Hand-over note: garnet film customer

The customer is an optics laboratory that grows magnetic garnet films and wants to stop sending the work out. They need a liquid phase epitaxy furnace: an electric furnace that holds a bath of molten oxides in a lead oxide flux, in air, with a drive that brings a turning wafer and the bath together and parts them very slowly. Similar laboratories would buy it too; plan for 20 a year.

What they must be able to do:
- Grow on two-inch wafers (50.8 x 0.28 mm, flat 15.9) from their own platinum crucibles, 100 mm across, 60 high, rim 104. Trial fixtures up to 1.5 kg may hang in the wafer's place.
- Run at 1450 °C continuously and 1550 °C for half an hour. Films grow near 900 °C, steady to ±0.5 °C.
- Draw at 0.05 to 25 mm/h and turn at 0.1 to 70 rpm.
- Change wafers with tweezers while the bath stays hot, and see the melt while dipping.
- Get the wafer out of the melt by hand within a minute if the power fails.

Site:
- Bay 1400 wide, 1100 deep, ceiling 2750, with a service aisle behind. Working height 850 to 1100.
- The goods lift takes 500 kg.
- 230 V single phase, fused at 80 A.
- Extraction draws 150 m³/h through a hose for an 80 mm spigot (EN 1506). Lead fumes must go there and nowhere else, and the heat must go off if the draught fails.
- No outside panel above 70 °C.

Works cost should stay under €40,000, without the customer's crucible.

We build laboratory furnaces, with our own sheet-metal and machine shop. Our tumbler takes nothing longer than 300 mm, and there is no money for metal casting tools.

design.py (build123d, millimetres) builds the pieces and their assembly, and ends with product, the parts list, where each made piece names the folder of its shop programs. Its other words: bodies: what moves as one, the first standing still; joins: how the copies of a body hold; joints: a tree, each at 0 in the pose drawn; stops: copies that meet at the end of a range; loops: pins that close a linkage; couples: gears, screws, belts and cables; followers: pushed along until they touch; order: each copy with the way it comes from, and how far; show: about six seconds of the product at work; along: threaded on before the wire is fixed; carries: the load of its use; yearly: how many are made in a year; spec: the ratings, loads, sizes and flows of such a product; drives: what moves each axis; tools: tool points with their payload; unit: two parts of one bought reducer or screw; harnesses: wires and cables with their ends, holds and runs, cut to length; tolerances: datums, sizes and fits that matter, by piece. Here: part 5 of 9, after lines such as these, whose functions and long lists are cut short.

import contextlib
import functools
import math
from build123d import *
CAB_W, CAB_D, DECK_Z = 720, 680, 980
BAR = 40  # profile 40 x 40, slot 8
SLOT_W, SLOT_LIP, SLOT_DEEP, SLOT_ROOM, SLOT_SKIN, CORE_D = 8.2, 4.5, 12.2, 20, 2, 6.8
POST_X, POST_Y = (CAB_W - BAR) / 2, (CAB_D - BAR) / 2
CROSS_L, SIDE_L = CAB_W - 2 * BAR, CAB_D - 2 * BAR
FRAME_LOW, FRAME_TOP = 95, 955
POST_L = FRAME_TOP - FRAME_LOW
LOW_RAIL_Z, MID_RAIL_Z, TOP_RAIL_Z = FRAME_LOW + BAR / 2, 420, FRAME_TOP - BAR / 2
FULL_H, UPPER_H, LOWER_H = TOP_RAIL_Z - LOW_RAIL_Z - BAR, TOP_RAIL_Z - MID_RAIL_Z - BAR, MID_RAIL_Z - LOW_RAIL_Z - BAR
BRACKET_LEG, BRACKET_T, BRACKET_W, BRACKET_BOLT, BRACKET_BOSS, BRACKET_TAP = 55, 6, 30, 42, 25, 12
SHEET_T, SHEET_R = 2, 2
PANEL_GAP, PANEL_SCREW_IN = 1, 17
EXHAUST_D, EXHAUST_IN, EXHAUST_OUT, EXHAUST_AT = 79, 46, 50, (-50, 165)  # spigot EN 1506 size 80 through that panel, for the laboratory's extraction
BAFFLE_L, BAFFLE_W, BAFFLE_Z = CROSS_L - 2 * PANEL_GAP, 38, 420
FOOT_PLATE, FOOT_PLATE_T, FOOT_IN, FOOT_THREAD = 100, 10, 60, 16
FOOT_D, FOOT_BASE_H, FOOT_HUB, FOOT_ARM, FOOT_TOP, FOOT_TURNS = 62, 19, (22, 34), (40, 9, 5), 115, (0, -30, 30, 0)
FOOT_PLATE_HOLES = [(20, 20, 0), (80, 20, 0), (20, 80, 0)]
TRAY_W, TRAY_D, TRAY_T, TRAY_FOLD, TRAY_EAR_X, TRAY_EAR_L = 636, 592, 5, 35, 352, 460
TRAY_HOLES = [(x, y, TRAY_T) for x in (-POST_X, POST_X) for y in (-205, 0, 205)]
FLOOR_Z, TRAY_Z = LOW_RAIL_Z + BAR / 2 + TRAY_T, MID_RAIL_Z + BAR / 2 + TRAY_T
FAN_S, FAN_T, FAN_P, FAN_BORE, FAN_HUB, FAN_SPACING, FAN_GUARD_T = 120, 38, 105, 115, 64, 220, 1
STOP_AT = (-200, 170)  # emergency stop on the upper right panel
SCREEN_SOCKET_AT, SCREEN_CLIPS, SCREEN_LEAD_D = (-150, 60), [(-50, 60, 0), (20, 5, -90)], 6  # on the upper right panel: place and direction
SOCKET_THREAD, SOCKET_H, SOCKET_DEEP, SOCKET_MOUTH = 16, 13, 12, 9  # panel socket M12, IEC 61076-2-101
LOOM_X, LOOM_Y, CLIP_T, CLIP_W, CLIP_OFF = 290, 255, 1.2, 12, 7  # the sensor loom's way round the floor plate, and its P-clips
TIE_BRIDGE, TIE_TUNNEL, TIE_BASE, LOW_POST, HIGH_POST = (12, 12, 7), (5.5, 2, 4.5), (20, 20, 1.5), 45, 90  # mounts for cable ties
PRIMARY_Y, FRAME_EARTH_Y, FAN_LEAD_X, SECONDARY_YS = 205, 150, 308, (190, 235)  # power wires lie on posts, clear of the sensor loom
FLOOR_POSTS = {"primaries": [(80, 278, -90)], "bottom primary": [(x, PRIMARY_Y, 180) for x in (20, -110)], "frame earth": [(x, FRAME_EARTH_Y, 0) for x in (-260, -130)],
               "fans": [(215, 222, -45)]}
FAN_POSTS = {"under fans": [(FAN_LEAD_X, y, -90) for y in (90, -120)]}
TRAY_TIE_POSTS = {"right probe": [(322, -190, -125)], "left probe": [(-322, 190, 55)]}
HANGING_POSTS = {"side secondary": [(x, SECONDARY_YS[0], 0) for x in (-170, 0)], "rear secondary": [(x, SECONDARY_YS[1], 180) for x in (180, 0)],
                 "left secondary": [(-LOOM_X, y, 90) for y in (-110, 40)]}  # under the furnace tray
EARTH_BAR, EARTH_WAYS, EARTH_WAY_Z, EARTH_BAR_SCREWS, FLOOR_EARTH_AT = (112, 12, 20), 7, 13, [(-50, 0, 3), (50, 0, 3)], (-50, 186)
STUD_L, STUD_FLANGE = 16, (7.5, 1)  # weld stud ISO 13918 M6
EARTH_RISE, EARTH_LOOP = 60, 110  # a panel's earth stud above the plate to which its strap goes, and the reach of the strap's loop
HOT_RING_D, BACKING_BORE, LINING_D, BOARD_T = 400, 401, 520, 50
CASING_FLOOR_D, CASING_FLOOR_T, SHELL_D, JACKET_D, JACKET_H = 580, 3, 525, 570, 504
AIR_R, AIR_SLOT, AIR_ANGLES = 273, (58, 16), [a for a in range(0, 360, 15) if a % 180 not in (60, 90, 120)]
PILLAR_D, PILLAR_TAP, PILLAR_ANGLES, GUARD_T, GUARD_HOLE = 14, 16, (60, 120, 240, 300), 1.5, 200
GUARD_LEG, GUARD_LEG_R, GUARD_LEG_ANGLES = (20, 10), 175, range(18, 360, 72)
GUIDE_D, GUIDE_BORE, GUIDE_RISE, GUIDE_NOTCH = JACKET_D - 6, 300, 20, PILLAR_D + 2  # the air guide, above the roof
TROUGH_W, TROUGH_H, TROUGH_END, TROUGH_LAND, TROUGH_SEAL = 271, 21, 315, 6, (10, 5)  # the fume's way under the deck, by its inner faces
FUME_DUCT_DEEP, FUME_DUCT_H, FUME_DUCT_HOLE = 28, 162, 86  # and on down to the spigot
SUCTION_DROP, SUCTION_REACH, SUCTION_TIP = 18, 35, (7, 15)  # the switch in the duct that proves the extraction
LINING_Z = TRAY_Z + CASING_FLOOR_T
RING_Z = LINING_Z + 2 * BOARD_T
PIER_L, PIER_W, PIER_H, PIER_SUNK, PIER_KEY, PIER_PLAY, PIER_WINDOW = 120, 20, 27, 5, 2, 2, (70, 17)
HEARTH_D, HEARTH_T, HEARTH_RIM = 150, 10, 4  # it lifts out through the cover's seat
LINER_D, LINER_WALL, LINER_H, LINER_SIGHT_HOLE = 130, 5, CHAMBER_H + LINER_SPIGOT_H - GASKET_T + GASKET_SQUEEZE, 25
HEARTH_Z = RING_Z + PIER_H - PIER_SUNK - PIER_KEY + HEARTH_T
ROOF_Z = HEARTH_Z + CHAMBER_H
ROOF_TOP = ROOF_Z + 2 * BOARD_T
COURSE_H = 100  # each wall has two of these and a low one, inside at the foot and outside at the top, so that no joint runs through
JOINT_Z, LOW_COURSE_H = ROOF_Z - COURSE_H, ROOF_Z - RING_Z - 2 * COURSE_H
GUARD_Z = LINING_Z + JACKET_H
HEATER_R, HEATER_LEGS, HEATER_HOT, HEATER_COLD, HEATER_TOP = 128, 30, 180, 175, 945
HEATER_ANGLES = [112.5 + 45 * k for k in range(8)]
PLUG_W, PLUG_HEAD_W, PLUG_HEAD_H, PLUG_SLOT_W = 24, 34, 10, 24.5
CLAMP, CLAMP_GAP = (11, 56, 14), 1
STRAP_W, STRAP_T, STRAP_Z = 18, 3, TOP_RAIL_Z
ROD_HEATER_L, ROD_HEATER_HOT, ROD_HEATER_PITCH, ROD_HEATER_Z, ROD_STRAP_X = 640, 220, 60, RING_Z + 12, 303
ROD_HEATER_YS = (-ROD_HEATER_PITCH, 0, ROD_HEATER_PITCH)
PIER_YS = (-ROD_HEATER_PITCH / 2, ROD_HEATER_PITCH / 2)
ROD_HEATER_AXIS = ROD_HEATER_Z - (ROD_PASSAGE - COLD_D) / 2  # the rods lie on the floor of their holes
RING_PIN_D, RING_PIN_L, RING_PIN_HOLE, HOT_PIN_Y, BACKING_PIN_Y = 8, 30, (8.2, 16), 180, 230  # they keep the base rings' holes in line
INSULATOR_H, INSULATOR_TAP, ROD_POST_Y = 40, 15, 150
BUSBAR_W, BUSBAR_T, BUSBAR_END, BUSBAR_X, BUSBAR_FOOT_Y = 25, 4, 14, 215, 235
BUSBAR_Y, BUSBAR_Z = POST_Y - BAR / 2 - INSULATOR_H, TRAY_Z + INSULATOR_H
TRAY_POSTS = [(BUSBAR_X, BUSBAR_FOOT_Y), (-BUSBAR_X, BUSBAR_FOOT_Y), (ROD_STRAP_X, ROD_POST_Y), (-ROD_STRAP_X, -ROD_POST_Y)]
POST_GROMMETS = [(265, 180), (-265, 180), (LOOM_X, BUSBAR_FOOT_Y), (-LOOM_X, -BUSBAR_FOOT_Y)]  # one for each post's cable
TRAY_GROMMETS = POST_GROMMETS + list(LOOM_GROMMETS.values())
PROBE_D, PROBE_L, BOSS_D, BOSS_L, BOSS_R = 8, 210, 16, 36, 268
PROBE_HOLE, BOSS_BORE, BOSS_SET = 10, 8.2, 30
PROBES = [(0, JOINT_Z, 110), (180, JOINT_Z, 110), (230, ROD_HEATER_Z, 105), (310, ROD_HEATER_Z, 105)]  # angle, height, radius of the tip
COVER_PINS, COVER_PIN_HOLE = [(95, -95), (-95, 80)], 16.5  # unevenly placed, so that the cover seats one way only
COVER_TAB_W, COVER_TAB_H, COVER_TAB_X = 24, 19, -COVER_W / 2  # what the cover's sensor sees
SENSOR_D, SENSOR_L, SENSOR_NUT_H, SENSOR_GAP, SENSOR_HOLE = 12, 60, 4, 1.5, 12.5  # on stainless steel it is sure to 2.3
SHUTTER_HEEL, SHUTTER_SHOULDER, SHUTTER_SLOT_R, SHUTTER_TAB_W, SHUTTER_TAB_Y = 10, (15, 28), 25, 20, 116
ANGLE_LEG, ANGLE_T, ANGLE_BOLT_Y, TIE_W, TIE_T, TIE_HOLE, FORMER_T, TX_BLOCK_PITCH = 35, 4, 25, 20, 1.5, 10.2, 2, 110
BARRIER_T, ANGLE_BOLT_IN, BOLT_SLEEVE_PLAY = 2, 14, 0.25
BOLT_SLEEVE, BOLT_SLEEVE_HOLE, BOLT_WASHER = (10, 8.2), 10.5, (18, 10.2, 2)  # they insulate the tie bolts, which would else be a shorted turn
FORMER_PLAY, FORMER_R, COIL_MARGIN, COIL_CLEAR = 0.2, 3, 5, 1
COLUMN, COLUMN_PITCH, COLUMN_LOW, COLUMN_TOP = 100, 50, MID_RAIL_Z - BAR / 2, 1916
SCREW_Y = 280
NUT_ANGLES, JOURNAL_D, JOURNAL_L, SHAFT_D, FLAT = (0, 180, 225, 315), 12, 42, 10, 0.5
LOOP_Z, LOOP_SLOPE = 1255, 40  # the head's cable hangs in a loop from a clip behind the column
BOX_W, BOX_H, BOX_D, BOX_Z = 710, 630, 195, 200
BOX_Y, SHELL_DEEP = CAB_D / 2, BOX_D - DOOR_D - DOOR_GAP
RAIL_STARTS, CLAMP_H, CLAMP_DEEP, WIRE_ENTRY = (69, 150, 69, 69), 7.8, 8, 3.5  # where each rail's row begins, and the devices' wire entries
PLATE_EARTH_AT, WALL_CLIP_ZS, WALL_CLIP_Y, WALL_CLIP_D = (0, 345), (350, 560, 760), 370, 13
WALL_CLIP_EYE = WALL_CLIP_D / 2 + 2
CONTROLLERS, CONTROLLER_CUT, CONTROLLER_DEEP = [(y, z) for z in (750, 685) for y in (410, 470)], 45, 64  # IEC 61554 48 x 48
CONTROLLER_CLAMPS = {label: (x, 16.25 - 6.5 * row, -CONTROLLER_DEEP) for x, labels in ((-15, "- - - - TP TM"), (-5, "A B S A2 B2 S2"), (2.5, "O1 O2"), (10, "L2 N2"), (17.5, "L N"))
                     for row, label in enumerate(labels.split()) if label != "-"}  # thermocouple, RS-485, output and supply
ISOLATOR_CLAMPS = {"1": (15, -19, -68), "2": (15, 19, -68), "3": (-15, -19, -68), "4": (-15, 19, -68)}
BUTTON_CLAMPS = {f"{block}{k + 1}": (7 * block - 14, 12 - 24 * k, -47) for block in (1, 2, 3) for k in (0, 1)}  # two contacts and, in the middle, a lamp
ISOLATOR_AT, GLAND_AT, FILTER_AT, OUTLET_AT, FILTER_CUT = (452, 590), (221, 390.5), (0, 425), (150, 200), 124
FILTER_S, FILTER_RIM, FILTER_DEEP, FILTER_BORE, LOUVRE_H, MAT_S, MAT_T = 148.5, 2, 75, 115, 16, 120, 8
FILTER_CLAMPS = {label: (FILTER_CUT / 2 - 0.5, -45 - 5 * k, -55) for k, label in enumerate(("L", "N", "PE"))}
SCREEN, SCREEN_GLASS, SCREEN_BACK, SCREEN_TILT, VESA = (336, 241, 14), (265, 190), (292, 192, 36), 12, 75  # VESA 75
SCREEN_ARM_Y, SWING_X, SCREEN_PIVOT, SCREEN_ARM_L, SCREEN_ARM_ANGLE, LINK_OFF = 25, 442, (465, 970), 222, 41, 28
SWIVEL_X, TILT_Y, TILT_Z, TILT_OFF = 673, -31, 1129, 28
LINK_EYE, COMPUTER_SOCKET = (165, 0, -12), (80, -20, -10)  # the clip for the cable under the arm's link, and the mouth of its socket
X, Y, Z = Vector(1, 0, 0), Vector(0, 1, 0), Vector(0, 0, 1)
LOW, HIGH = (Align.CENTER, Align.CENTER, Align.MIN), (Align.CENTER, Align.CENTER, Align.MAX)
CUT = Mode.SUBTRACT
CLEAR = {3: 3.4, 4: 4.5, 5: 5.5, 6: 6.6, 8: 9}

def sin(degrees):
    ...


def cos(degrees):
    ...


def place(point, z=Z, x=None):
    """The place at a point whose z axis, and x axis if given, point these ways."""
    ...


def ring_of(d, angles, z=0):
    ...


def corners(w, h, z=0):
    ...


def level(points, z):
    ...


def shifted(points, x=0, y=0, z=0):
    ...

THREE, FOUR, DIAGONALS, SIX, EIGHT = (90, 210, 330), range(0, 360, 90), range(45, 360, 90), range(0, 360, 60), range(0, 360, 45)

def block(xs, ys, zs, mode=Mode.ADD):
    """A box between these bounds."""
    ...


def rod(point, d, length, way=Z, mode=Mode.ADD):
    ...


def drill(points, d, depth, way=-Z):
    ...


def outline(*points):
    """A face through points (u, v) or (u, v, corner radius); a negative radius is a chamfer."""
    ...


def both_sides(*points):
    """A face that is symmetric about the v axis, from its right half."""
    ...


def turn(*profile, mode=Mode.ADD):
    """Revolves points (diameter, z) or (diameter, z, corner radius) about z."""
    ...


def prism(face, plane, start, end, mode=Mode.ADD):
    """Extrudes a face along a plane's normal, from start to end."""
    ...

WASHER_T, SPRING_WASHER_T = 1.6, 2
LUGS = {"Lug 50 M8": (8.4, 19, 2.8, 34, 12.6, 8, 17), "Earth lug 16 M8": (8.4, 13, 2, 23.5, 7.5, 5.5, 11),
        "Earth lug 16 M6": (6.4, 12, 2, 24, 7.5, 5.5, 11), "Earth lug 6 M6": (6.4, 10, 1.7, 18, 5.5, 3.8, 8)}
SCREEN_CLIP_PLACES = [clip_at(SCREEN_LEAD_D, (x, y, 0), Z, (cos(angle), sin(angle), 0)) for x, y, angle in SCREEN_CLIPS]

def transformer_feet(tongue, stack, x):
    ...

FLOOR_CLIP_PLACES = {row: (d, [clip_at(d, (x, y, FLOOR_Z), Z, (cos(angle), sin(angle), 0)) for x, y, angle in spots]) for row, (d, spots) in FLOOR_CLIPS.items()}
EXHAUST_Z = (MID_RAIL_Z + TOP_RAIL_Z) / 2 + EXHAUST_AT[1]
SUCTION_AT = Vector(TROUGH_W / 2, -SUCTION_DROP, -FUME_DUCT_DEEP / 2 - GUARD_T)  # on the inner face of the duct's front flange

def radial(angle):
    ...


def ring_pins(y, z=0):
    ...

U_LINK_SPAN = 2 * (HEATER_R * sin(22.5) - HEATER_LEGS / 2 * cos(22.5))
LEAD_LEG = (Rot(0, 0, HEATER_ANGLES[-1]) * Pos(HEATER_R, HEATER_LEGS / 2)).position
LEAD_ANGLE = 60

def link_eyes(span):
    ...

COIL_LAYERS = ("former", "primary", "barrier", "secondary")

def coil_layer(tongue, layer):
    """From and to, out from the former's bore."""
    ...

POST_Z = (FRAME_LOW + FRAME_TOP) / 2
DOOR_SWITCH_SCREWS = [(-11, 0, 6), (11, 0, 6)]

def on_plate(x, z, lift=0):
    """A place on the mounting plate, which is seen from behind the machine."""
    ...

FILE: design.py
def make_controller():
    with BuildPart() as controller:
        Box(48, 48, 11, align=LOW)
        chamfer(controller.edges().group_by(Axis.Z)[-1], 1.5)
        block((-19, 19), (-6, 19), (10.5, 11), CUT)  # display
        Box(44.4, 44.4, CONTROLLER_DEEP, align=HIGH)
        drill(CONTROLLER_CLAMPS.values(), WIRE_ENTRY, CLAMP_DEEP, Z)
        with Locations((0, 0, -SHEET_T - 10)), GridLocations(44.4, 0, 2, 1):
            Box(1.2, 12, 4, align=LOW, mode=CUT)  # the clamp's pawls catch here
    return controller.part


def make_controller_clamp():
    with BuildPart() as clamp:
        with BuildSketch(Plane.XY.offset(-SHEET_T)):
            Rectangle(47.8, 54)
            Rectangle(44.6, 44.6, mode=CUT)
        extrude(amount=-10)
        for side in (-1, 1):
            prism(outline((side * 22.3, -SHEET_T - 7), (side * 22.3, -SHEET_T - 10), (side * 21.7, -SHEET_T - 10)), Plane.XZ, -5, 5)
    return clamp.part


def make_isolator_knob():
    with BuildPart() as knob:
        Box(64, 64, 6, align=LOW)
        fillet(knob.edges().filter_by(Axis.Z), 5)
        Cylinder(26, 16, align=LOW)
        Box(12, 50, 34, align=LOW)
        Cylinder(11, 14, align=HIGH)
    return knob.part


def make_isolator_body():
    with BuildPart() as body:
        block((-35, 35), (-30, 30), (-68, -SHEET_T))
        drill([(0, 0, 0)], 22, 16)
        drill(ISOLATOR_CLAMPS.values(), CLAMP_H, CLAMP_DEEP, Z)
    return body.part


def make_filter(fan):
    with BuildPart() as frame:
        Box(FILTER_S, FILTER_S, FILTER_RIM, align=LOW)
        Box(FILTER_CUT - 1, FILTER_CUT - 1, FILTER_DEEP if fan else 18, align=HIGH)
        edge = FILTER_CUT / 2
        prism(both_sides((edge - 0.5, -8), (edge + 0.5, -SHEET_T)), Plane.XZ, -10, 10)  # catches behind the sheet
        Hole(FILTER_BORE / 2)
        if fan:
            drill(FILTER_CLAMPS.values(), WIRE_ENTRY, CLAMP_DEEP, -X)
            with Locations((0, 0, -FILTER_DEEP)):
                Cylinder(FAN_HUB / 2, 5, align=LOW)  # the stator on its struts
                with PolarLocations((FAN_HUB + FILTER_BORE) / 4, 4):
                    Box((FILTER_BORE - FAN_HUB) / 2 + 2, 5, 5, align=LOW)
            with BuildSketch(Plane.XY.offset(-FILTER_DEEP)):  # finger guard
                for d in range(FILTER_BORE - 9, FAN_HUB, -14):
                    Circle(d / 2)
                    Circle(d / 2 - 2, mode=CUT)
            extrude(amount=4)
    return frame.part


def make_louvre():
    with BuildPart() as louvre:
        with Locations((0, 0, FILTER_RIM)):
            Box(FILTER_S, FILTER_S, LOUVRE_H - FILTER_RIM, align=LOW)
            chamfer(louvre.edges().group_by(Axis.Z)[-1], 6.4)
            Box(MAT_S, MAT_S, MAT_T, align=LOW, mode=CUT)
        with Locations((0, 0, LOUVRE_H)), GridLocations(1, 12, 1, 8):
            Box(105, 6, LOUVRE_H, mode=CUT)
    return louvre.part


def make_mat():
    with BuildPart() as mat, Locations((0, 0, FILTER_RIM)):
        Box(MAT_S, MAT_S, MAT_T, align=LOW)
    return mat.part


def make_wall_clip():
    with BuildPart() as clip:
        eye = Vector(-4, 0, WALL_CLIP_EYE)
        Box(20, 20, 1.5, align=LOW)
        rod(eye, WALL_CLIP_D + 2 * CLIP_T, 8, X)
        drill([eye], WALL_CLIP_D, 8, X)
        block((-4, 4), (-1, 1), (eye.Z, 2 * eye.Z), CUT)
    return clip.part


def make_button_body(bore):
    with BuildPart() as body:
        turn((0, -13), (22, -13), (22, 0), (29.5, 0), (29.5, 11, 1.2), (bore, 11), (bore, 5), (0, 5))
    return body.part


def make_reset_head():
    with BuildPart() as head:
        turn((0, 9), (22.5, 9), (22.5, 11.5, 0.5), (0, 11.5))
    return head.part


def make_stop_head():
    with BuildPart() as head:
        turn((0, 10), (18.1, 10), (18.1, 20), (40, 20, 1.5), (40, 39, 9.5), (0, 39))
    return head.part


def make_button_contacts():
    with BuildPart() as contacts:
        block((-14.75, 14.75), (-14.75, 14.75), (-19, -13))
        block((-10, 10), (-19, 19), (-47, -19))
        drill(BUTTON_CLAMPS.values(), WIRE_ENTRY, CLAMP_DEEP, Z)
    return contacts.part


def make_door_switch():
    with BuildPart() as switch:
        Box(36, 26, 6, align=LOW)
        block((-18, 18), (5, 13), (0, 36))
        drill(DOOR_SWITCH_SCREWS, CLEAR[4], 6)
    return switch.part


def make_door_magnet():
    with BuildPart() as magnet:
        Box(36, 14, 13, align=LOW)
    return magnet.part


# ================================================================ screen and its gas-spring arm
ARM_WAY = Vector(cos(SCREEN_ARM_ANGLE), 0, sin(SCREEN_ARM_ANGLE))
LINK_SHIFT = Y.cross(ARM_WAY) * LINK_OFF
LOWER_PIVOT = Vector(SCREEN_PIVOT[0], SCREEN_ARM_Y, SCREEN_PIVOT[1])
UPPER_PIVOT = LOWER_PIVOT + ARM_WAY * SCREEN_ARM_L
TONGUE, CHEEKS, PIVOT_D, KNUCKLE_Z, SWIVEL_Z = 26, 36, 8, 923, 1118
SCREEN_BASE_W, BASE_SCREW_YS = 110, (-42, 42)


def make_screen_base():
    """Its origin is the top of its lug, on the swing axis."""
    with BuildPart() as base:
        wall = CAB_W / 2 - SWING_X
        block((wall, wall + 6), (-SCREEN_BASE_W / 2, SCREEN_BASE_W / 2), (-20, FRAME_TOP - 1 - KNUCKLE_Z))
        prism(outline((wall, -22), (22, -22, 21), (22, 22, 21), (wall, 22)), Plane.XY, -20, 0)
        Cylinder(10, 20, align=LOW)
        drill([(wall, y, TOP_RAIL_Z - KNUCKLE_Z) for y in BASE_SCREW_YS], CLEAR[8], 6, X)
    return base.part


def pivot_pins():
    for point in (Vector(), LINK_SHIFT):
        rod(point - Y * (CHEEKS / 2), PIVOT_D, CHEEKS, Y)


def make_screen_knuckle():
    """Its origin is the arm's lower pivot."""
    with BuildPart() as knuckle:
        axis = Vector(SWING_X - SCREEN_PIVOT[0], 0, KNUCKLE_Z - SCREEN_PIVOT[1])
        rod(axis, CHEEKS, 25)
        prism(outline((-39, -40), (24, -40, 6), (28, -16, 6), (8, 14, 10), (-39, 14, 26)), Plane.XZ, -TONGUE / 2, TONGUE / 2)
        pivot_pins()
        drill([axis], 20.1, 21, Z)
    return knuckle.part


def forked_bar(depth, fork):
    """A bar of the parallelogram along x, forked over the tongues at both ends."""
    with BuildSketch(Plane.XZ, mode=Mode.PRIVATE) as side:
        with Locations((SCREEN_ARM_L / 2, 0)):
            SlotCenterToCenter(SCREEN_ARM_L, depth)
    extrude(side.sketch, CHEEKS / 2, both=True)
    for x in (0, SCREEN_ARM_L):
        block((x - fork, x + fork), (-TONGUE / 2, TONGUE / 2), (-depth, depth), CUT)
        drill([(x, -CHEEKS / 2, 0)], PIVOT_D + 0.1, CHEEKS, Y)


def arm_cover_side():
    """The cover arches over the gas spring, and is let into the arm's sides."""
    return Plane.XZ * outline((36, 17), (38, 7, 8), (110, 9), (SCREEN_ARM_L - 12, 17), (SCREEN_ARM_L - 14, 19), (115, 28, 600), (38, 21, 2))


def make_screen_arm():
    with BuildPart() as arm:
        forked_bar(34, 30)
        block((9, 30), (-TONGUE / 2, TONGUE / 2), (14, 17))  # a hood over the knuckle
        extrude(arm_cover_side(), CHEEKS, both=True, mode=CUT)
    return arm.part


def make_screen_arm_cover():
    with BuildPart() as cover:
        extrude(arm_cover_side(), CHEEKS / 2, both=True)
    return cover.part


def make_screen_link():
    with BuildPart() as link:
        forked_bar(16, 26)
        eye = Vector(LINK_EYE) - X * (CLIP_W / 2)  # the cable is pressed in through its slit
        rod(eye, SCREEN_LEAD_D + 3, CLIP_W, X)
        drill([eye], SCREEN_LEAD_D, CLIP_W, X)
        block((eye.X, eye.X + CLIP_W), (-2, 2), (eye.Z - SCREEN_LEAD_D, eye.Z), CUT)
    return link.part


def make_screen_head():
    """Its origin is the arm's upper pivot."""
    with BuildPart() as head:
        axis = Vector(SWIVEL_X, SCREEN_ARM_Y, SWIVEL_Z) - UPPER_PIVOT
        prism(outline((-12, 12, 10), (-12, -8, 6), (14, -32, 6), (axis.X, -32), (axis.X, axis.Z), (24, axis.Z), (12, 12, 6)), Plane.XZ, -TONGUE / 2, TONGUE / 2)
        rod(axis, TONGUE + 2, 32, -Z)
        rod(axis, 12, 22)
        pivot_pins()
    return head.part


def make_screen_yoke():
    """Its origin is its foot, on the swivel axis."""
    with BuildPart() as part:
        reach, high = TILT_Y - SCREEN_ARM_Y, TILT_Z - SWIVEL_Z
        Cylinder(TONGUE / 2, 2 * high, align=LOW)
        prism(outline((0, 0), (0, 2 * high), (reach - high, 2 * high, 10), (reach - high, 0, 10)), Plane.YZ, -12, 12)
        rod((-18, reach, high), PIVOT_D, 36, X)
        Hole(6.05)
    return part.part

def make_screen_plate():
    """Its origin lies on the tilt axis; z points to the viewer."""
    with BuildPart() as plate:
        with BuildSketch(Plane.XY.offset(TILT_OFF)):
            RectangleRounded(VESA + 20, VESA + 20, 8)
            with GridLocations(VESA, VESA, 2, 2):
                Circle(CLEAR[4] / 2, mode=CUT)
        extrude(amount=-3)
        for x in (-18, 12):
            prism(outline((-12, TILT_OFF - 3), (-12, -12, 11), (12, -12, 11), (12, TILT_OFF - 3)), Plane.YZ, x, x + 6)
        drill([(-18, 0, 0)], PIVOT_D + 0.1, 36, X)
    return plate.part


def make_computer_case():
    """Its back lies on z = 0."""
    with BuildPart() as case:
        with BuildSketch():
            RectangleRounded(*SCREEN_BACK[:2], 6)
        extrude(amount=SCREEN_BACK[2])
        with BuildSketch(Plane.XY.offset(SCREEN_BACK[2])):
            RectangleRounded(*SCREEN[:2], 14)
        extrude(amount=SCREEN[2])
        fillet(case.edges().group_by(Axis.Z)[-1], 3)
        with Locations((0, 0, SCREEN_BACK[2] + SCREEN[2])):
            Box(SCREEN_GLASS[0] + 2.4, SCREEN_GLASS[1] + 2.4, 3, align=HIGH, mode=CUT)
        drill(corners(VESA, VESA), 4, 8, Z)
        rod(COMPUTER_SOCKET, 12, -COMPUTER_SOCKET[2])  # M12, for supply and RS-485
        drill([COMPUTER_SOCKET], 8.5, SOCKET_MOUTH, Z)
    return case.part


def make_computer_screen():
    with BuildPart() as glass:
        with Locations((0, 0, SCREEN_BACK[2] + SCREEN[2] - 3)):
            Box(*SCREEN_GLASS, 2, align=LOW)
    return glass.part


# ================================================================ where each copy stands, in the order of assembly
PLACES, BODIES, JOINS, ORDER, SCREWS, PROFILES = {}, {"frame": []}, [], [], {}, []
BENCHES = [ORDER]  # the last one takes the next step
HOLDERS = {}  # rows of clips and tie mounts: their piece, their places, and the middle of a clip's eye or the top of a mount
SCREW_NAMES = {"ISO4762": "Cap screw M", "ISO7380": "Button screw M", "ISO10642": "Countersunk screw M", "ISO4026": "Set screw M", "TAPPING": "Tapping screw "}


def xyz(vector):
    return [round(v, 4) + 0 for v in Vector(vector)]


def along(location, way=Z):
    """A direction of a placed piece, in the machine's coordinates."""
    return (location * Pos(way)).position - location.position


def on(location, points, z=Z, x=None):
    """Places at points of a placed piece."""
    return [location * place(point, z, x) for point in points]


def in_corners(middle, w, h):
    """Places in a rectangle's corners, with x and y along its sides."""
    return [middle * Pos(x * w / 2, y * h / 2) * Rot(0, 0, angle) for (x, y), angle in zip(((-1, -1), (1, -1), (1, 1), (-1, 1)), FOUR)]


def put(name, places, body="frame"):
    """Notes where copies of a piece stand and what they move with, and gives their names."""
    places = [places] if isinstance(places, Location) else places
    known = PLACES.setdefault(name, [])
    names = [f"{name}-{len(known) + k + 1}" for k in range(len(places))]
    known += places
    BODIES.setdefault(body, []).extend(names)
    return names


def place_of(copy):
    name, number = copy.rsplit("-", 1)
    return PLACES[name][int(number) - 1]


def step(copies, *moves):
    """One step of the assembly; the moves lead from the place outward."""
    way = {"path": [xyz(move) for move in moves]} if moves[1:] else {"from": xyz(moves[0].normalized()), "travel": round(moves[0].length, 1)}
    BENCHES[-1].append({"put": copies, **way})
    return copies


def fit(name, places, move=Z * 100, body="frame", then=()):
    """Copies that leave by a move in their own coordinates, and then by moves in the machine's; those that go the same way share a step."""
    names, steps = put(name, places, body), {}
    for copy, location in zip(names, PLACES[name][-len(names):]):
        steps.setdefault(tuple(xyz(along(location, move))), []).append(copy)
    for way, copies in steps.items():
        step(copies, Vector(way), *then)
    return names


def screws(m, length, places, body="frame", standard="ISO4762", reach=10, then=()):
    name = f"{SCREW_NAMES[standard]}{m}x{length}"
    SCREWS[name] = (standard, m, length)
    return fit(name, places, Z * (length + reach), body, then)


def set_screw(m, length, shaft, d, z, body, reach=10):
    """Bears on the flat of a placed shaft; it is put in with thread locker."""
    return screws(m, length, on(shaft, [(0, FLAT - d / 2 - length, z)], -Y), body, "ISO4026", reach)


def washed_screws(m, length, places, body="frame", reach=10):
    fit(f"Washer M{m}", places, Z * reach, body)
    return screws(m, length, [p * Pos(0, 0, WASHER_T) for p in places], body, reach=reach)


def locked_screws(length, places, then=()):
    """Joints that carry current or hum: a washer, a spring washer and an M8 screw."""
    fit("Washer M8", places, Z * 20, then=then)
    fit("Spring washer M8", [p * Pos(0, 0, WASHER_T) for p in places], Z * 20, then=then)
    screws(8, length, [p * Pos(0, 0, WASHER_T + SPRING_WASHER_T) for p in places], then=then)


def p_clips(rows, length=8):
    for d in sorted({d for d, _ in rows.values()}):
        fit(f"P-clip {d}", [clip for bore, clips in rows.values() if bore == d for clip in clips], Z * 30)
    HOLDERS.update({row: (f"P-clip {d}", clips, Vector(0, d / 2 + CLIP_OFF, d / 2 + CLIP_T)) for row, (d, clips) in rows.items()})
    screws(5, length, [clip * Pos(0, 0, 2 * CLIP_T) for _, clips in rows.values() for clip in clips], standard="ISO7380")


def tie_mounts(name, rows, top=TIE_BRIDGE[2], reach=20, **words):
    HOLDERS.update({row: (name, mounts, Z * top) for row, mounts in rows.items()})
    return fit(name, sum(rows.values(), []), Z * reach, **words)


def tie_posts(height, rows, **words):
    tie_mounts(f"Tie post {height}", rows, height, **words)


def slot_mounts(rows, *then):
    for mount in tie_mounts("Slot tie mount", rows, then=then):
        join("snap", [mount], member_at(place_of(mount) * Pos(0, 0, -SLOT_LIP))[0])


def on_level(rows, z, normal=Z):
    return {row: [place((x, y, z), normal, radial(angle)) for x, y, angle in spots] for row, spots in rows.items()}


# earth studs: the piece that each is welded to, its lug, and its place, with x toward the wire
EARTH_STUDS = {"furnace": ("Furnace tray", "Earth lug 16 M6", place((-110, FRAME_EARTH_Y, TRAY_Z - TRAY_T), -Z, X)),
               "box": ("Box floor", "Earth lug 16 M6", place((-100, 460, BOX_Z + SHEET_T), Z, -Y)),
               "side zone": ("Furnace tray", "Earth lug 16 M6", place((-110, 278, TRAY_Z), Z, -X)),
               "bottom zone": ("Furnace tray", "Earth lug 16 M6", place((-215, -228, TRAY_Z), Z, radial(135))),
               "Box door": ("Box door", "Earth lug 6 M6", place((285, BOX_Y + BOX_D - SHEET_T, 470), -Y, -Z)),
               "Box door foot": ("Box shell", "Earth lug 6 M6", place((BOX_W / 2 - SHEET_T, 470, 440), -X, -Z)),
               "deck": ("Deck", "Earth lug 6 M6", place((-250, 230, DECK_Z - SHEET_T), -Z, -X))}
# each panel has a strap to the plate at its foot: the way the panel faces, the plate's stud, and the way the loop hangs
EARTH_STRAPS = {"Front panel": (-Y, (0, -265, FLOOR_Z), X), "Lower left panel": (-X, (-315, -60, FLOOR_Z), Y), "Lower rear panel": (Y, (-80, 277, FLOOR_Z), X),
                "Upper left panel": (-X, (-305, 125, TRAY_Z), -Y), "Upper right panel": (X, (300, -160, TRAY_Z), Y), "Upper rear panel": (Y, (140, 275, TRAY_Z), X),
                "Lower right panel": (X, (310, 270, FLOOR_Z), -Y)}


def strap_studs(name, facing, foot, way):
    foot, inner_face = Vector(foot), (POST_X if facing.X else POST_Y) + BRACKET_W / 2
    head = foot + facing * (inner_face - foot.dot(facing)) + Z * EARTH_RISE
    return {name: (name, "Earth lug 6 M6", place(head, -facing, way)),
            f"{name} foot": ("Floor plate" if foot.Z == FLOOR_Z else "Furnace tray", "Earth lug 6 M6", place(foot, Z, way))}


EARTH_STUDS.update(stud for name, ends in EARTH_STRAPS.items() for stud in strap_studs(name, *ends).items())


def earth_studs(sheet, body="frame"):
    join("weld", fit("Earth stud", [stud for piece, _, stud in EARTH_STUDS.values() if piece == sheet], Z * 30, body), [f"{sheet}-1"])


def earth_lugs(sheet, body="frame"):
    for piece, lug, stud in EARTH_STUDS.values():
        if piece == sheet:
            for name, z in ((lug, 0), ("Spring washer M6", LUGS[lug][2]), ("Nut M6", LUGS[lug][2] + WASHER_T)):
                fit(name, stud * Pos(0, 0, STUD_FLANGE[1] + z), Z * 20, body)


def join(kind, firsts, seconds):
    JOINS.extend([first, second, kind] for first in firsts for second in seconds)
    return firsts


@contextlib.contextmanager
def group(name, *moves):
    """What is built aside and then goes in as one."""
    BENCHES.append([])
    yield
    ORDER.append({"group": name, "steps": BENCHES.pop()})
    step(["@" + name], *moves)


def profile(name, location, length, move, width=BAR):
    """A frame member, whose slot nuts are slid in from its end beforehand."""
    copy, nuts = put(name, location), []
    PROFILES.append((location.inverse(), width / 2, length / 2, copy, nuts))
    with group(copy[0].lower() + " with nuts", move):
        step(copy, Z)
        step(nuts, along(location) * (length + 20))


def member_at(location):
    """The frame member in which a place lies, and its slot nuts."""
    for inverse, half, end, copy, nuts in PROFILES:
        x, y, z = (inverse * location).position
        if max(abs(x), abs(y)) < half and abs(z) < end:
            return copy, nuts


def slot_nuts(places, grip, name="Slot nut"):
    """Nuts under screws that clamp this thickness on a frame member; x runs along the slot."""
    for location in (p * Pos(0, 0, -grip - SLOT_LIP) for p in places):
        member_at(location)[1].extend(put(name, location))
    return places


def bearing(number, location, move, body):
    inner, outer = put(f"Bearing {number} inner ring", location, body), put(f"Bearing {number} outer ring", location)
    step(inner + outer, move)
    return inner, outer


def opening(normal, low, high):
    """Its middle on the slots' plane, its width and its height."""
    middle = Vector(normal.X * POST_X, normal.Y * POST_Y, (low + high) / 2)
    return place(middle, normal, Z.cross(normal)), SIDE_L if normal.X else CROSS_L, high - low - BAR


OPENINGS = {"Front panel": opening(-Y, LOW_RAIL_Z, TOP_RAIL_Z),
            **{f"Upper {side} panel": opening(way, MID_RAIL_Z, TOP_RAIL_Z) for side, way in (("left", -X), ("right", X), ("rear", Y))},
            **{f"Lower {side} panel": opening(way, LOW_RAIL_Z, MID_RAIL_Z) for side, way in (("left", -X), ("right", X), ("rear", Y))}}
PANELS = {name: middle * Pos(0, 0, BRACKET_W / 2 + SHEET_T) for name, (middle, _, _) in OPENINGS.items()}


def assemble_frame():
    profile("Rear post", place((-POST_X, POST_Y, POST_Z), -Z, -X), POST_L, Z)
    profile("Cross rail", place((0, POST_Y, LOW_RAIL_Z), X, Y), CROSS_L, X * BAR)
    for z in (MID_RAIL_Z, TOP_RAIL_Z):
        profile("Column rail", place((0, POST_Y, z), X, -Y), CROSS_L, X * BAR)
    profile("Rear post", Pos(POST_X, POST_Y, POST_Z), POST_L, X * BAR)
    for x, angle in ((-POST_X, 180), (POST_X, 270)):
        for z in (LOW_RAIL_Z, MID_RAIL_Z, TOP_RAIL_Z):
            profile("Side rail", place((x, 0, z), Y, X), SIDE_L, -Y * CAB_D)
        profile("Front post", Pos(x, -POST_Y, POST_Z) * Rot(0, 0, angle), POST_L, -Y * 2 * BAR)
    for z in (LOW_RAIL_Z, TOP_RAIL_Z):
        profile("Cross rail", place((0, -POST_Y, z), X, Y), CROSS_L, -Y * 2 * BAR)
    seats = [place((BRACKET_BOLT, BRACKET_T, 0), Y, X), place((BRACKET_T, BRACKET_BOLT, 0), X, Y)]
    for middle, w, h in OPENINGS.values():
        brackets = in_corners(middle, w, h)
        fit("Corner bracket", brackets)
        screws(8, 16, slot_nuts([bracket * seat for bracket in brackets for seat in seats], BRACKET_T), then=[along(middle) * 60])
    plates = in_corners(Pos(0, 0, FRAME_LOW - FOOT_PLATE_T), CAB_W, CAB_D)
    fit("Foot plate", plates, -Z * 30)
    screws(8, 25, [plate * place(FOOT_PLATE_HOLES[0], -Z) for plate in plates], standard="ISO10642")
    seats = [place(hole, -Z, way) for hole, way in zip(FOOT_PLATE_HOLES[1:], (X, Y))]
    screws(8, 20, slot_nuts([plate * seat for plate in plates for seat in seats], FOOT_PLATE_T), standard="ISO10642")
    feet = [Pos(p) * Rot(0, 0, angle) for p, angle in zip(corners(CAB_W - 2 * FOOT_IN, CAB_D - 2 * FOOT_IN), FOOT_TURNS)]
    for k, foot in enumerate(feet):
        with group(f"foot {k + 1}", -Z * 40):
            step(put("Foot", foot) + put("Foot pad", foot), Z)
            fit("Thin nut M16", place(foot.position + Z * (FRAME_LOW - FOOT_PLATE_T), -Z), -Z * 50)  # under the plate, where a spanner reaches it


def assemble_tray(name, top, nuts=()):
    seat = Pos(0, 0, top - TRAY_T)
    with group(name.lower(), Z * 110, X * (CAB_W + 20)):
        plate = fit(name, seat)
        for point in nuts:
            join("weld", fit("Weld nut M8", on(seat, [point], -Z), Z * 20), plate)
        earth_studs(name)
        earth_lugs(name)
    screws(8, 16, slot_nuts(on(seat, TRAY_HOLES, x=Y), TRAY_T))


def terminal_block(tongue, stack, x):
    return Pos(x, stack / 2 + ANGLE_BOLT_Y, FLOOR_Z + 2.5 * tongue)


def assemble_transformer(zone, tongue, stack, x):
    foot, top = Pos(x, 0, FLOOR_Z), 2.5 * tongue
    with group(f"{zone.lower()} transformer", Z * POST_L):
        under = fit(f"{zone} core", foot)
        middle = foot * Pos(0, 0, top / 2)
        with group(f"{zone.lower()} coil", Z * top):
            for layer in COIL_LAYERS:
                under = join("glue", fit(f"{zone} {layer}", middle, Z * top), under)
            skin = stack / 2 + FORMER_R + coil_layer(tongue, "secondary")[1]
            join("glue", fit("Thermal switch", on(middle, [(-tongue / 3, skin, tongue / 2)], Y, Z), Z * 20), under)  # taped on and varnished with it
        fit(f"{zone} yoke", foot * Pos(0, 0, 2 * tongue))
        fit(f"{zone} angle", [foot * Rot(0, 0, side) * Pos(0, stack / 2, z) * Rot(0, flip, 0) for side in (0, 180) for z, flip in ((0, 0), (top, 180))], Y * 60)
        face, bolts = stack / 2 + ANGLE_T, [(u, 0, v) for u, v, _ in corners(2.5 * tongue, 2 * tongue)]
        fit(f"{zone} tie", [middle * place(p, Y * p[1], Z) for p in corners(2.5 * tongue, 2 * face)])
        outer = face + TIE_T + BOLT_WASHER[2]
        fit(f"{zone} sleeve", on(middle, shifted(bolts, y=outer - BOLT_SLEEVE_PLAY), -Y), Z * (stack + 30))
        for side in (-1, 1):
            fit("Insulating washer", on(middle, shifted(bolts, y=side * (face + TIE_T)), Y * side), Z * 10)
        washed_screws(8, stack + 30, on(middle, shifted(bolts, y=-outer), -Y))
        fit("Washer M8", on(middle, shifted(bolts, y=outer), Y), Z * 20)
        fit("Nut M8", on(middle, shifted(bolts, y=outer + WASHER_T), Y))
        terminals = terminal_block(tongue, stack, x)
        fit("Transformer terminals", terminals)
        screws(5, 12, on(terminals, [(side * TX_BLOCK_PITCH / 2, 0, 6) for side in (-1, 1)]))
        eyes = [place((x + side * (1.25 * tongue - ANGLE_BOLT_IN), -side * (stack / 2 + ANGLE_BOLT_Y), FLOOR_Z + top), Z, radial(-45)) for side in (-1, 1)]
        fit("Eye bolt", eyes, Z * 20)
        for eye in eyes:
            fit("Nut M8", eye * place(-Z * ANGLE_T, -Z, radial(45)), Z * 12, then=[Y * eye.position.Y])
    for seat in shifted(transformer_feet(tongue, stack, x), z=FLOOR_Z + ANGLE_T):
        locked_screws(20, [Pos(seat)], [Y * seat.Y, Z * POST_L])


EARTH_BARS = {"floor": Pos(*FLOOR_EARTH_AT, FLOOR_Z), "plate": on_plate(*PLATE_EARTH_AT)}
FRAME_EARTH = place((-CROSS_L / 2, 120, MID_RAIL_Z), X, -Z)  # the anodising is masked here
POST_MOUNTS = {side: {row: [place((side * POST_X, y * (POST_Y - BAR / 2), z), -Y * y, -Z) for z in zs] for row, (y, zs) in rows.items()}
               for side, rows in ((1, {"right post": (-1, (790, 620))}), (-1, {"left post": (1, (790, 620)), "left leg": (-1, (300,))}))}
RAIL_MOUNTS = {"rear rail": [place((-130, POST_Y - BAR / 2, TOP_RAIL_Z), -Y, -X)], "front rail": [place((200, BAR / 2 - POST_Y, TOP_RAIL_Z), Y, X)],
               "left rail": [place((BAR / 2 - POST_X, 205, TOP_RAIL_Z), X, Y)]}
COLUMN_MOUNTS = {"loads": [place((COLUMN / 2, BOX_Y + (COLUMN + COLUMN_PITCH) / 2, z), X, -Z) for z in (530, 420)],
                 "motors": [place((-COLUMN_PITCH / 2, BOX_Y + COLUMN, z), Y, Z) for z in (430, 570)],
                 "column": [place((COLUMN_PITCH / 2, BOX_Y + COLUMN, z), Y, Z) for z in (940, 1110)]}
LOOP_CLIP = place((-COLUMN_PITCH / 2, BOX_Y + COLUMN, LOOP_Z), Y, (-cos(LOOP_SLOPE), 0, sin(LOOP_SLOPE)))


def assemble_cable_ways():
    p_clips(FLOOR_CLIP_PLACES)
    tie_posts(HIGH_POST, on_level(FLOOR_POSTS, FLOOR_Z))
    tie_posts(LOW_POST, on_level(FAN_POSTS, FLOOR_Z))
    fit("Earth bar", EARTH_BARS["floor"])
    screws(5, 8, on(EARTH_BARS["floor"], EARTH_BAR_SCREWS), standard="ISO7380")
    slot_nuts([place(LOOP_CLIP.position, Y, Z)], 0, "Slot nut M5")
    p_clips({"loop": (5, [LOOP_CLIP])}, 12)
    for side, rows in POST_MOUNTS.items():
        slot_mounts(rows, X * side * BAR)
    slot_mounts(RAIL_MOUNTS, Z * BAR)
    slot_nuts([FRAME_EARTH * Rot(0, 0, 90)], 0)
    fit("Earth lug 16 M8", FRAME_EARTH, Z * 20)
    locked_screws(16, [FRAME_EARTH * Pos(0, 0, LUGS["Earth lug 16 M8"][2])])


# the secondary cables' lugs on the insulator posts point to their grommets
POST_LUGS = [place((x, y, BUSBAR_Z + t), Z, Vector(hole) - Vector(x, y)) for (x, y), t, hole in zip(TRAY_POSTS, (BUSBAR_T, BUSBAR_T, STRAP_T, STRAP_T), POST_GROMMETS)]
# one pole of each secondary is earthed, by a second lug on its post
POST_BONDS = {zone: (k, place(POST_LUGS[k].position + Z * LUGS["Lug 50 M8"][2], Z, radial(angle))) for zone, k, angle in (("side zone", 1, 20), ("bottom zone", 3, 345))}


def fit_strap(name, location, eyes, terminals, move):
    """A braid goes over the heaters' ends, and a clip presses it on each."""
    braid = step(put(name, location), move)
    clips = step(put("Strap clip", [location * Pos(x, 0) * Rot(0, 0, angle) for x, angle in eyes]), move)
    for clip, terminal in zip(clips, terminals):
        join("clamp", [clip], braid + [terminal])


def assemble_furnace():
    fit("Tray grommet", [Pos(x, y, TRAY_Z) for x, y in TRAY_GROMMETS], Z * 20)
    tie_posts(LOW_POST, on_level(HANGING_POSTS, TRAY_Z - TRAY_T, -Z), reach=LOW_POST, then=[-X * CAB_W])
    tie_posts(HIGH_POST, on_level(TRAY_TIE_POSTS, TRAY_Z))
    with group("casing", Z * 540):
        floor = fit("Casing floor", Pos(0, 0, TRAY_Z))
        join("weld", fit("Casing shell", Pos(0, 0, LINING_Z)), floor)
        jacket = join("weld", fit("Casing jacket", Pos(0, 0, LINING_Z), Z * JACKET_H), floor)
        bosses = [place(radial(angle) * BOSS_R + Z * z, radial(angle), Z) for angle, z, _ in PROBES]
        join("weld", fit("Probe boss", bosses), jacket)
    fit("Guard pillar", [Pos(p) for p in ring_of(2 * AIR_R, PILLAR_ANGLES, LINING_Z)], Z * 520)
    screws(8, 20, [place(p, -Z) for p in ring_of(2 * AIR_R, PILLAR_ANGLES, TRAY_Z - TRAY_T)], reach=45, then=[X * CAB_W])

    def lay(name, z, under, ys=(0,)):
        return join("rests", fit(name, [Pos(0, y, z) for y in ys], Z * (DECK_Z - z)), under)

    board = lay("Hearth board", LINING_Z + BOARD_T, lay("Floor board", LINING_Z, floor))
    fit("Ring pin", [Pos(p) for y in (HOT_PIN_Y, BACKING_PIN_Y) for p in ring_pins(y, RING_Z - RING_PIN_L / 2)], Z * (DECK_Z - RING_Z))
    outer, inner = lay("Backing base ring", RING_Z, board), lay("Hot base ring", RING_Z, board)
    piers = lay("Pier", RING_Z - PIER_SUNK, board, PIER_YS)
    lay("Pedestal", HEARTH_Z + LINER_WALL, lay("Liner", HEARTH_Z, lay("Hearth", HEARTH_Z - HEARTH_T, piers)))
    rods = join("rests", fit("Rod heater", [place((0, y, ROD_HEATER_AXIS), X, Y) for y in ROD_HEATER_YS], Z * CAB_W), outer)
    outer = lay("Backing top ring", ROOF_Z - LOW_COURSE_H, lay("Backing ring", RING_Z + COURSE_H, outer))
    inner = lay("Hot ring", JOINT_Z - COURSE_H, inner)
    inner = join("rests", fit("Hot ring", place(Z * ROOF_Z, -Z, X), -Z * (DECK_Z - JOINT_Z)), inner)
    ceiling = lay("Roof backing", ROOF_Z + BOARD_T, lay("Roof board", ROOF_Z, outer + inner))
    fit("Thermocouple", [place(radial(angle) * tip + Z * z, radial(angle), Z) for angle, z, tip in PROBES], Z * (PROBE_L + 50))
    screws(4, 6, [boss * place((PROBE_D / 2 + 6, 0, BOSS_SET), X) for boss in bosses], standard="ISO4026")
    heaters = []
    for k, angle in enumerate(HEATER_ANGLES):
        seat = Rot(0, 0, angle) * Pos(HEATER_R, 0, ROOF_TOP)
        with group(f"heater {k + 1}", Z * 400):
            heaters += fit("U heater", seat * Pos(0, 0, HEATER_TOP - ROOF_TOP))
            plug = join("rests", fit("Heater plug", seat, Z * 170), ceiling)
            # the two halves grip the heater's legs, and it hangs by them on the plug
            join("rests", fit("Heater clamp", [seat * Pos(0, 0, PLUG_HEAD_H) * Rot(0, 0, side) for side in (0, 180)], X * 30), plug)
            face = Vector(CLAMP_GAP / 2 + CLAMP[0], 0, PLUG_HEAD_H + CLAMP[2] / 2)
            screws(4, 30, on(seat, [face], X))
            fit("Nut M4", on(seat * Rot(0, 0, 180), [face], X), Z * 20)
    with group("air guide", Z * 100):
        guide = fit("Air guide", Pos(0, 0, ROOF_TOP + GUIDE_RISE))
        join("rests", join("weld", fit("Guard leg", [Pos(p) for p in ring_of(2 * GUARD_LEG_R, GUARD_LEG_ANGLES, ROOF_TOP)], Z * 30), guide), ceiling)
    for x, y in TRAY_POSTS:
        fit("Insulator", Pos(x, y, TRAY_Z), then=[X * x])
    screws(8, 16, [place((x, y, TRAY_Z - TRAY_T), -Z) for x, y in TRAY_POSTS], reach=45, then=[X * CAB_W])
    stays = slot_nuts([place((x, POST_Y - BAR / 2, STRAP_Z), -Y, X) for x in (-BUSBAR_X, BUSBAR_X)], 0)
    fit("Stud M8x20", [stay * Pos(0, 0, 10) for stay in stays], Z * 20)
    fit("Insulator", stays, Z * 15)
    fit("Busbar", [Pos(x, BUSBAR_Y, BUSBAR_Z) for x in (-BUSBAR_X, BUSBAR_X)], Z * 500)
    for k, angle in enumerate(HEATER_ANGLES[:-1]):
        middle = Rot(0, 0, angle - 67.5) * Pos(0, HEATER_R * cos(22.5) + HEATER_LEGS / 2 * sin(22.5), STRAP_Z)
        fit_strap("Side link", middle, link_eyes(U_LINK_SPAN), [heaters[k + 1], heaters[k]], Z * 40)
    for side, heater, first, others in ((1, heaters[-1:], rods[2:], rods[:2]), (-1, heaters[:1], rods[:1], rods[:0:-1])):
        fit_strap("Side lead", place((side * LEAD_LEG.X, LEAD_LEG.Y, STRAP_Z), Z * side, X * side), [(0, LEAD_ANGLE)], heater, Z * 40)
        end = place((side * ROD_STRAP_X, 0, ROD_HEATER_AXIS), X * side, Y * side)
        fit_strap("Bottom link", end * Pos(-ROD_HEATER_PITCH / 2, 0), link_eyes(ROD_HEATER_PITCH), others, X * side * 80)
        fit_strap("Bottom lead", end * Pos(ROD_HEATER_PITCH, 0), [(0, 0)], first, X * side * 80)
    locked_screws(20, [stay * Pos(0, 0, INSULATOR_H + BUSBAR_T + STRAP_T) for stay in stays])
    bonds = dict(POST_BONDS.values())
    for k, lug in enumerate(POST_LUGS):
        fit("Lug 50 M8", lug, Z * 20, then=[X * lug.position.X])
        if k in bonds:
            fit("Earth lug 16 M8", bonds[k], Z * 20, then=[X * lug.position.X])
            locked_screws(25, [bonds[k] * Pos(0, 0, LUGS["Earth lug 16 M8"][2])], [X * lug.position.X])
        else:
            locked_screws(20, [lug * Pos(0, 0, LUGS["Lug 50 M8"][2])], [X * lug.position.X])


def fit_sensor(name, nut, eye, reach, then=()):
    """Between two nuts in a wall of the trough or the duct, whose inner face is the eye's z = 0."""
    step(put(name, eye * Pos(0, 0, reach)) + put(nut, eye * Pos(0, 0, -GUARD_T - SENSOR_NUT_H)), along(eye) * -(reach + 20))
    fit(nut, eye, Z * (reach + 10), then=then)


def assemble_guard():
    middle, half = Z * (GUARD_Z + GUARD_T + TROUGH_H / 2), TROUGH_W / 2
    with group("terminal guard", Z * 60, -Y * 40, Z * 120):  # this way it also comes out from under the slide
        guard, pan = fit("Terminal guard", Pos(0, 0, GUARD_Z)), place((TROUGH_END - FUME_DUCT_DEEP, 0, GUARD_Z), -X, -Y)
        join("weld", fit("Cover pin", [Pos(p) for p in level(COVER_PINS, GUARD_Z + GUARD_T)], Z * 20), guard)
        # trough and duct are stitch-welded and seam-sealed; they are under suction, so that a leak goes inward
        sides = join("weld", fit("Trough side", [place(middle + way * half, way, X) for way in (Y, -Y)], Z * 20, then=[Z * 40]), guard)
        join("weld", fit("Trough end", place(middle - X * half, -X, Y), Z * 20, then=[Z * 40]), guard + sides)
        duct = join("weld", fit("Fume duct", pan, -Y * 30), guard)
        join("weld", fit("Fume duct plate", place((TROUGH_END, 0, GUARD_Z), X, Y), Z * 30), duct + sides)
        fit("Duct grommet", place((TROUGH_END + GUARD_T, EXHAUST_AT[0], EXHAUST_Z), X), Z * 20)
        for way, tab in ((-X, -COVER_TAB_X), (Y, SHUTTER_TAB_Y), (-Y, SHUTTER_TAB_Y)):
            fit_sensor("Cover sensor", "Sensor nut", place(middle + way * half, -way, way.cross(Z)), half - tab - SENSOR_GAP)
        fit_sensor("Suction switch", "Suction switch nut", pan * place(SUCTION_AT, -X, Y), SUCTION_REACH, [Z * 80])
    screws(8, 12, [Pos(p) for p in ring_of(2 * AIR_R, PILLAR_ANGLES, GUARD_Z + GUARD_T)], standard="ISO7380")

def ribbed_panel(name):
    """A rib along its upper and its lower edge; the tall one has a third across its middle."""
    _, _, h = OPENINGS[name]
    sheet, edge = fit(name, PANELS[name]), h / 2 - PANEL_SCREW_IN
    ribs = [PANELS[name] * place((0, y, -SHEET_T), -Z, way) for y, way in [(edge, X), (-edge, -X)] + [(0, X)] * (h == FULL_H)]
    join("weld", fit("Panel rib", ribs, Z * 30), sheet)
    if h == FULL_H:
        join("weld", fit("Air baffle", place((0, -POST_Y - BRACKET_W / 2, BAFFLE_Z), Y, -X), Z * 30), sheet)
    earth_studs(name)
    earth_lugs(name)


def panel_screws(name):
    _, w, h = OPENINGS[name]
    screws(5, 12, on(PANELS[name], corners(w - 2 * PANEL_SCREW_IN, h - 2 * PANEL_SCREW_IN)), standard="ISO7380")


FANS = [PANELS["Lower right panel"] * Pos(x, 0, -SHEET_T - FAN_T) for x in (-FAN_SPACING / 2, FAN_SPACING / 2)]
STOP = PANELS["Upper right panel"] * Pos(STOP_AT)
SCREEN_SOCKET = PANELS["Upper right panel"] * Pos(SCREEN_SOCKET_AT)
EXHAUST = PANELS["Upper right panel"] * Pos(EXHAUST_AT)


def fit_panel(name):
    with group(name.lower(), along(PANELS[name]) * 100):
        ribbed_panel(name)
    panel_screws(name)


def fit_button(name, location):
    """In a wall that faces +x."""
    step(put(f"{name} body", location) + put(f"{name} head", location, f"{name.lower()} head"), X * 30)
    step(put(f"{name} nut", location * Pos(0, 0, -SHEET_T - 6)) + put(f"{name} contacts", location), -X * 30)


def assemble_panels():
    for name in ("Front panel", "Upper left panel", "Lower left panel"):
        fit_panel(name)
    with group("fan panel", X * 100):
        ribbed_panel("Lower right panel")
        for k, fan in enumerate(FANS):
            step(put("Fan frame", fan) + put("Fan rotor", fan, f"fan {k + 1}"), -X * 50)
            screws(4, 45, on(fan, corners(FAN_P, FAN_P, FAN_T + SHEET_T)), standard="ISO7380")
            fit("Fan guard", fan, -Z * 20)
            fit("Nut M4", on(fan, corners(FAN_P, FAN_P, -FAN_GUARD_T), -Z), Z * 20)
    with group("stop panel", X * 100):
        ribbed_panel("Upper right panel")
        join("weld", fit("Exhaust spigot", EXHAUST * Pos(0, 0, -EXHAUST_IN), Z * 60), ["Upper right panel-1"])
        fit("Screen socket", SCREEN_SOCKET, Z * 20)
        fit("Screen socket nut", SCREEN_SOCKET * place(-Z * SHEET_T, -Z), Z * 20)
        clips = [PANELS["Upper right panel"] * clip for clip in SCREEN_CLIP_PLACES]
        p_clips({"panel": (SCREEN_LEAD_D, clips)}, 12)
        fit("Nut M5", [clip * place(-Z * SHEET_T, -Z) for clip in clips], Z * 20)
        fit_button("Stop", STOP)
    panel_screws("Lower right panel")
    panel_screws("Upper right panel")


def up(z):
    """A place on the lift screw's axis."""
    return Pos(0, SCREW_Y, z)


def assemble_column():
    for name in ("Upper rear panel", "Lower rear panel"):
        fit_panel(name)
    profile("Column", Pos(0, (CAB_D + COLUMN) / 2, (COLUMN_LOW + COLUMN_TOP) / 2), COLUMN_TOP - COLUMN_LOW, Y * 50, COLUMN)
    core_t = BAR - SLOT_DEEP
    seats = [place((x, CAB_D / 2 - core_t, z), -Y, Z) for x in (-COLUMN_PITCH / 2, COLUMN_PITCH / 2) for z in (MID_RAIL_Z, TOP_RAIL_Z)]
    washed_screws(8, 40, slot_nuts(seats, core_t), reach=20)
    join("press", fit("Column cap", Pos(0, (CAB_D + COLUMN) / 2, COLUMN_TOP), Z * 30), ["Column-1"])
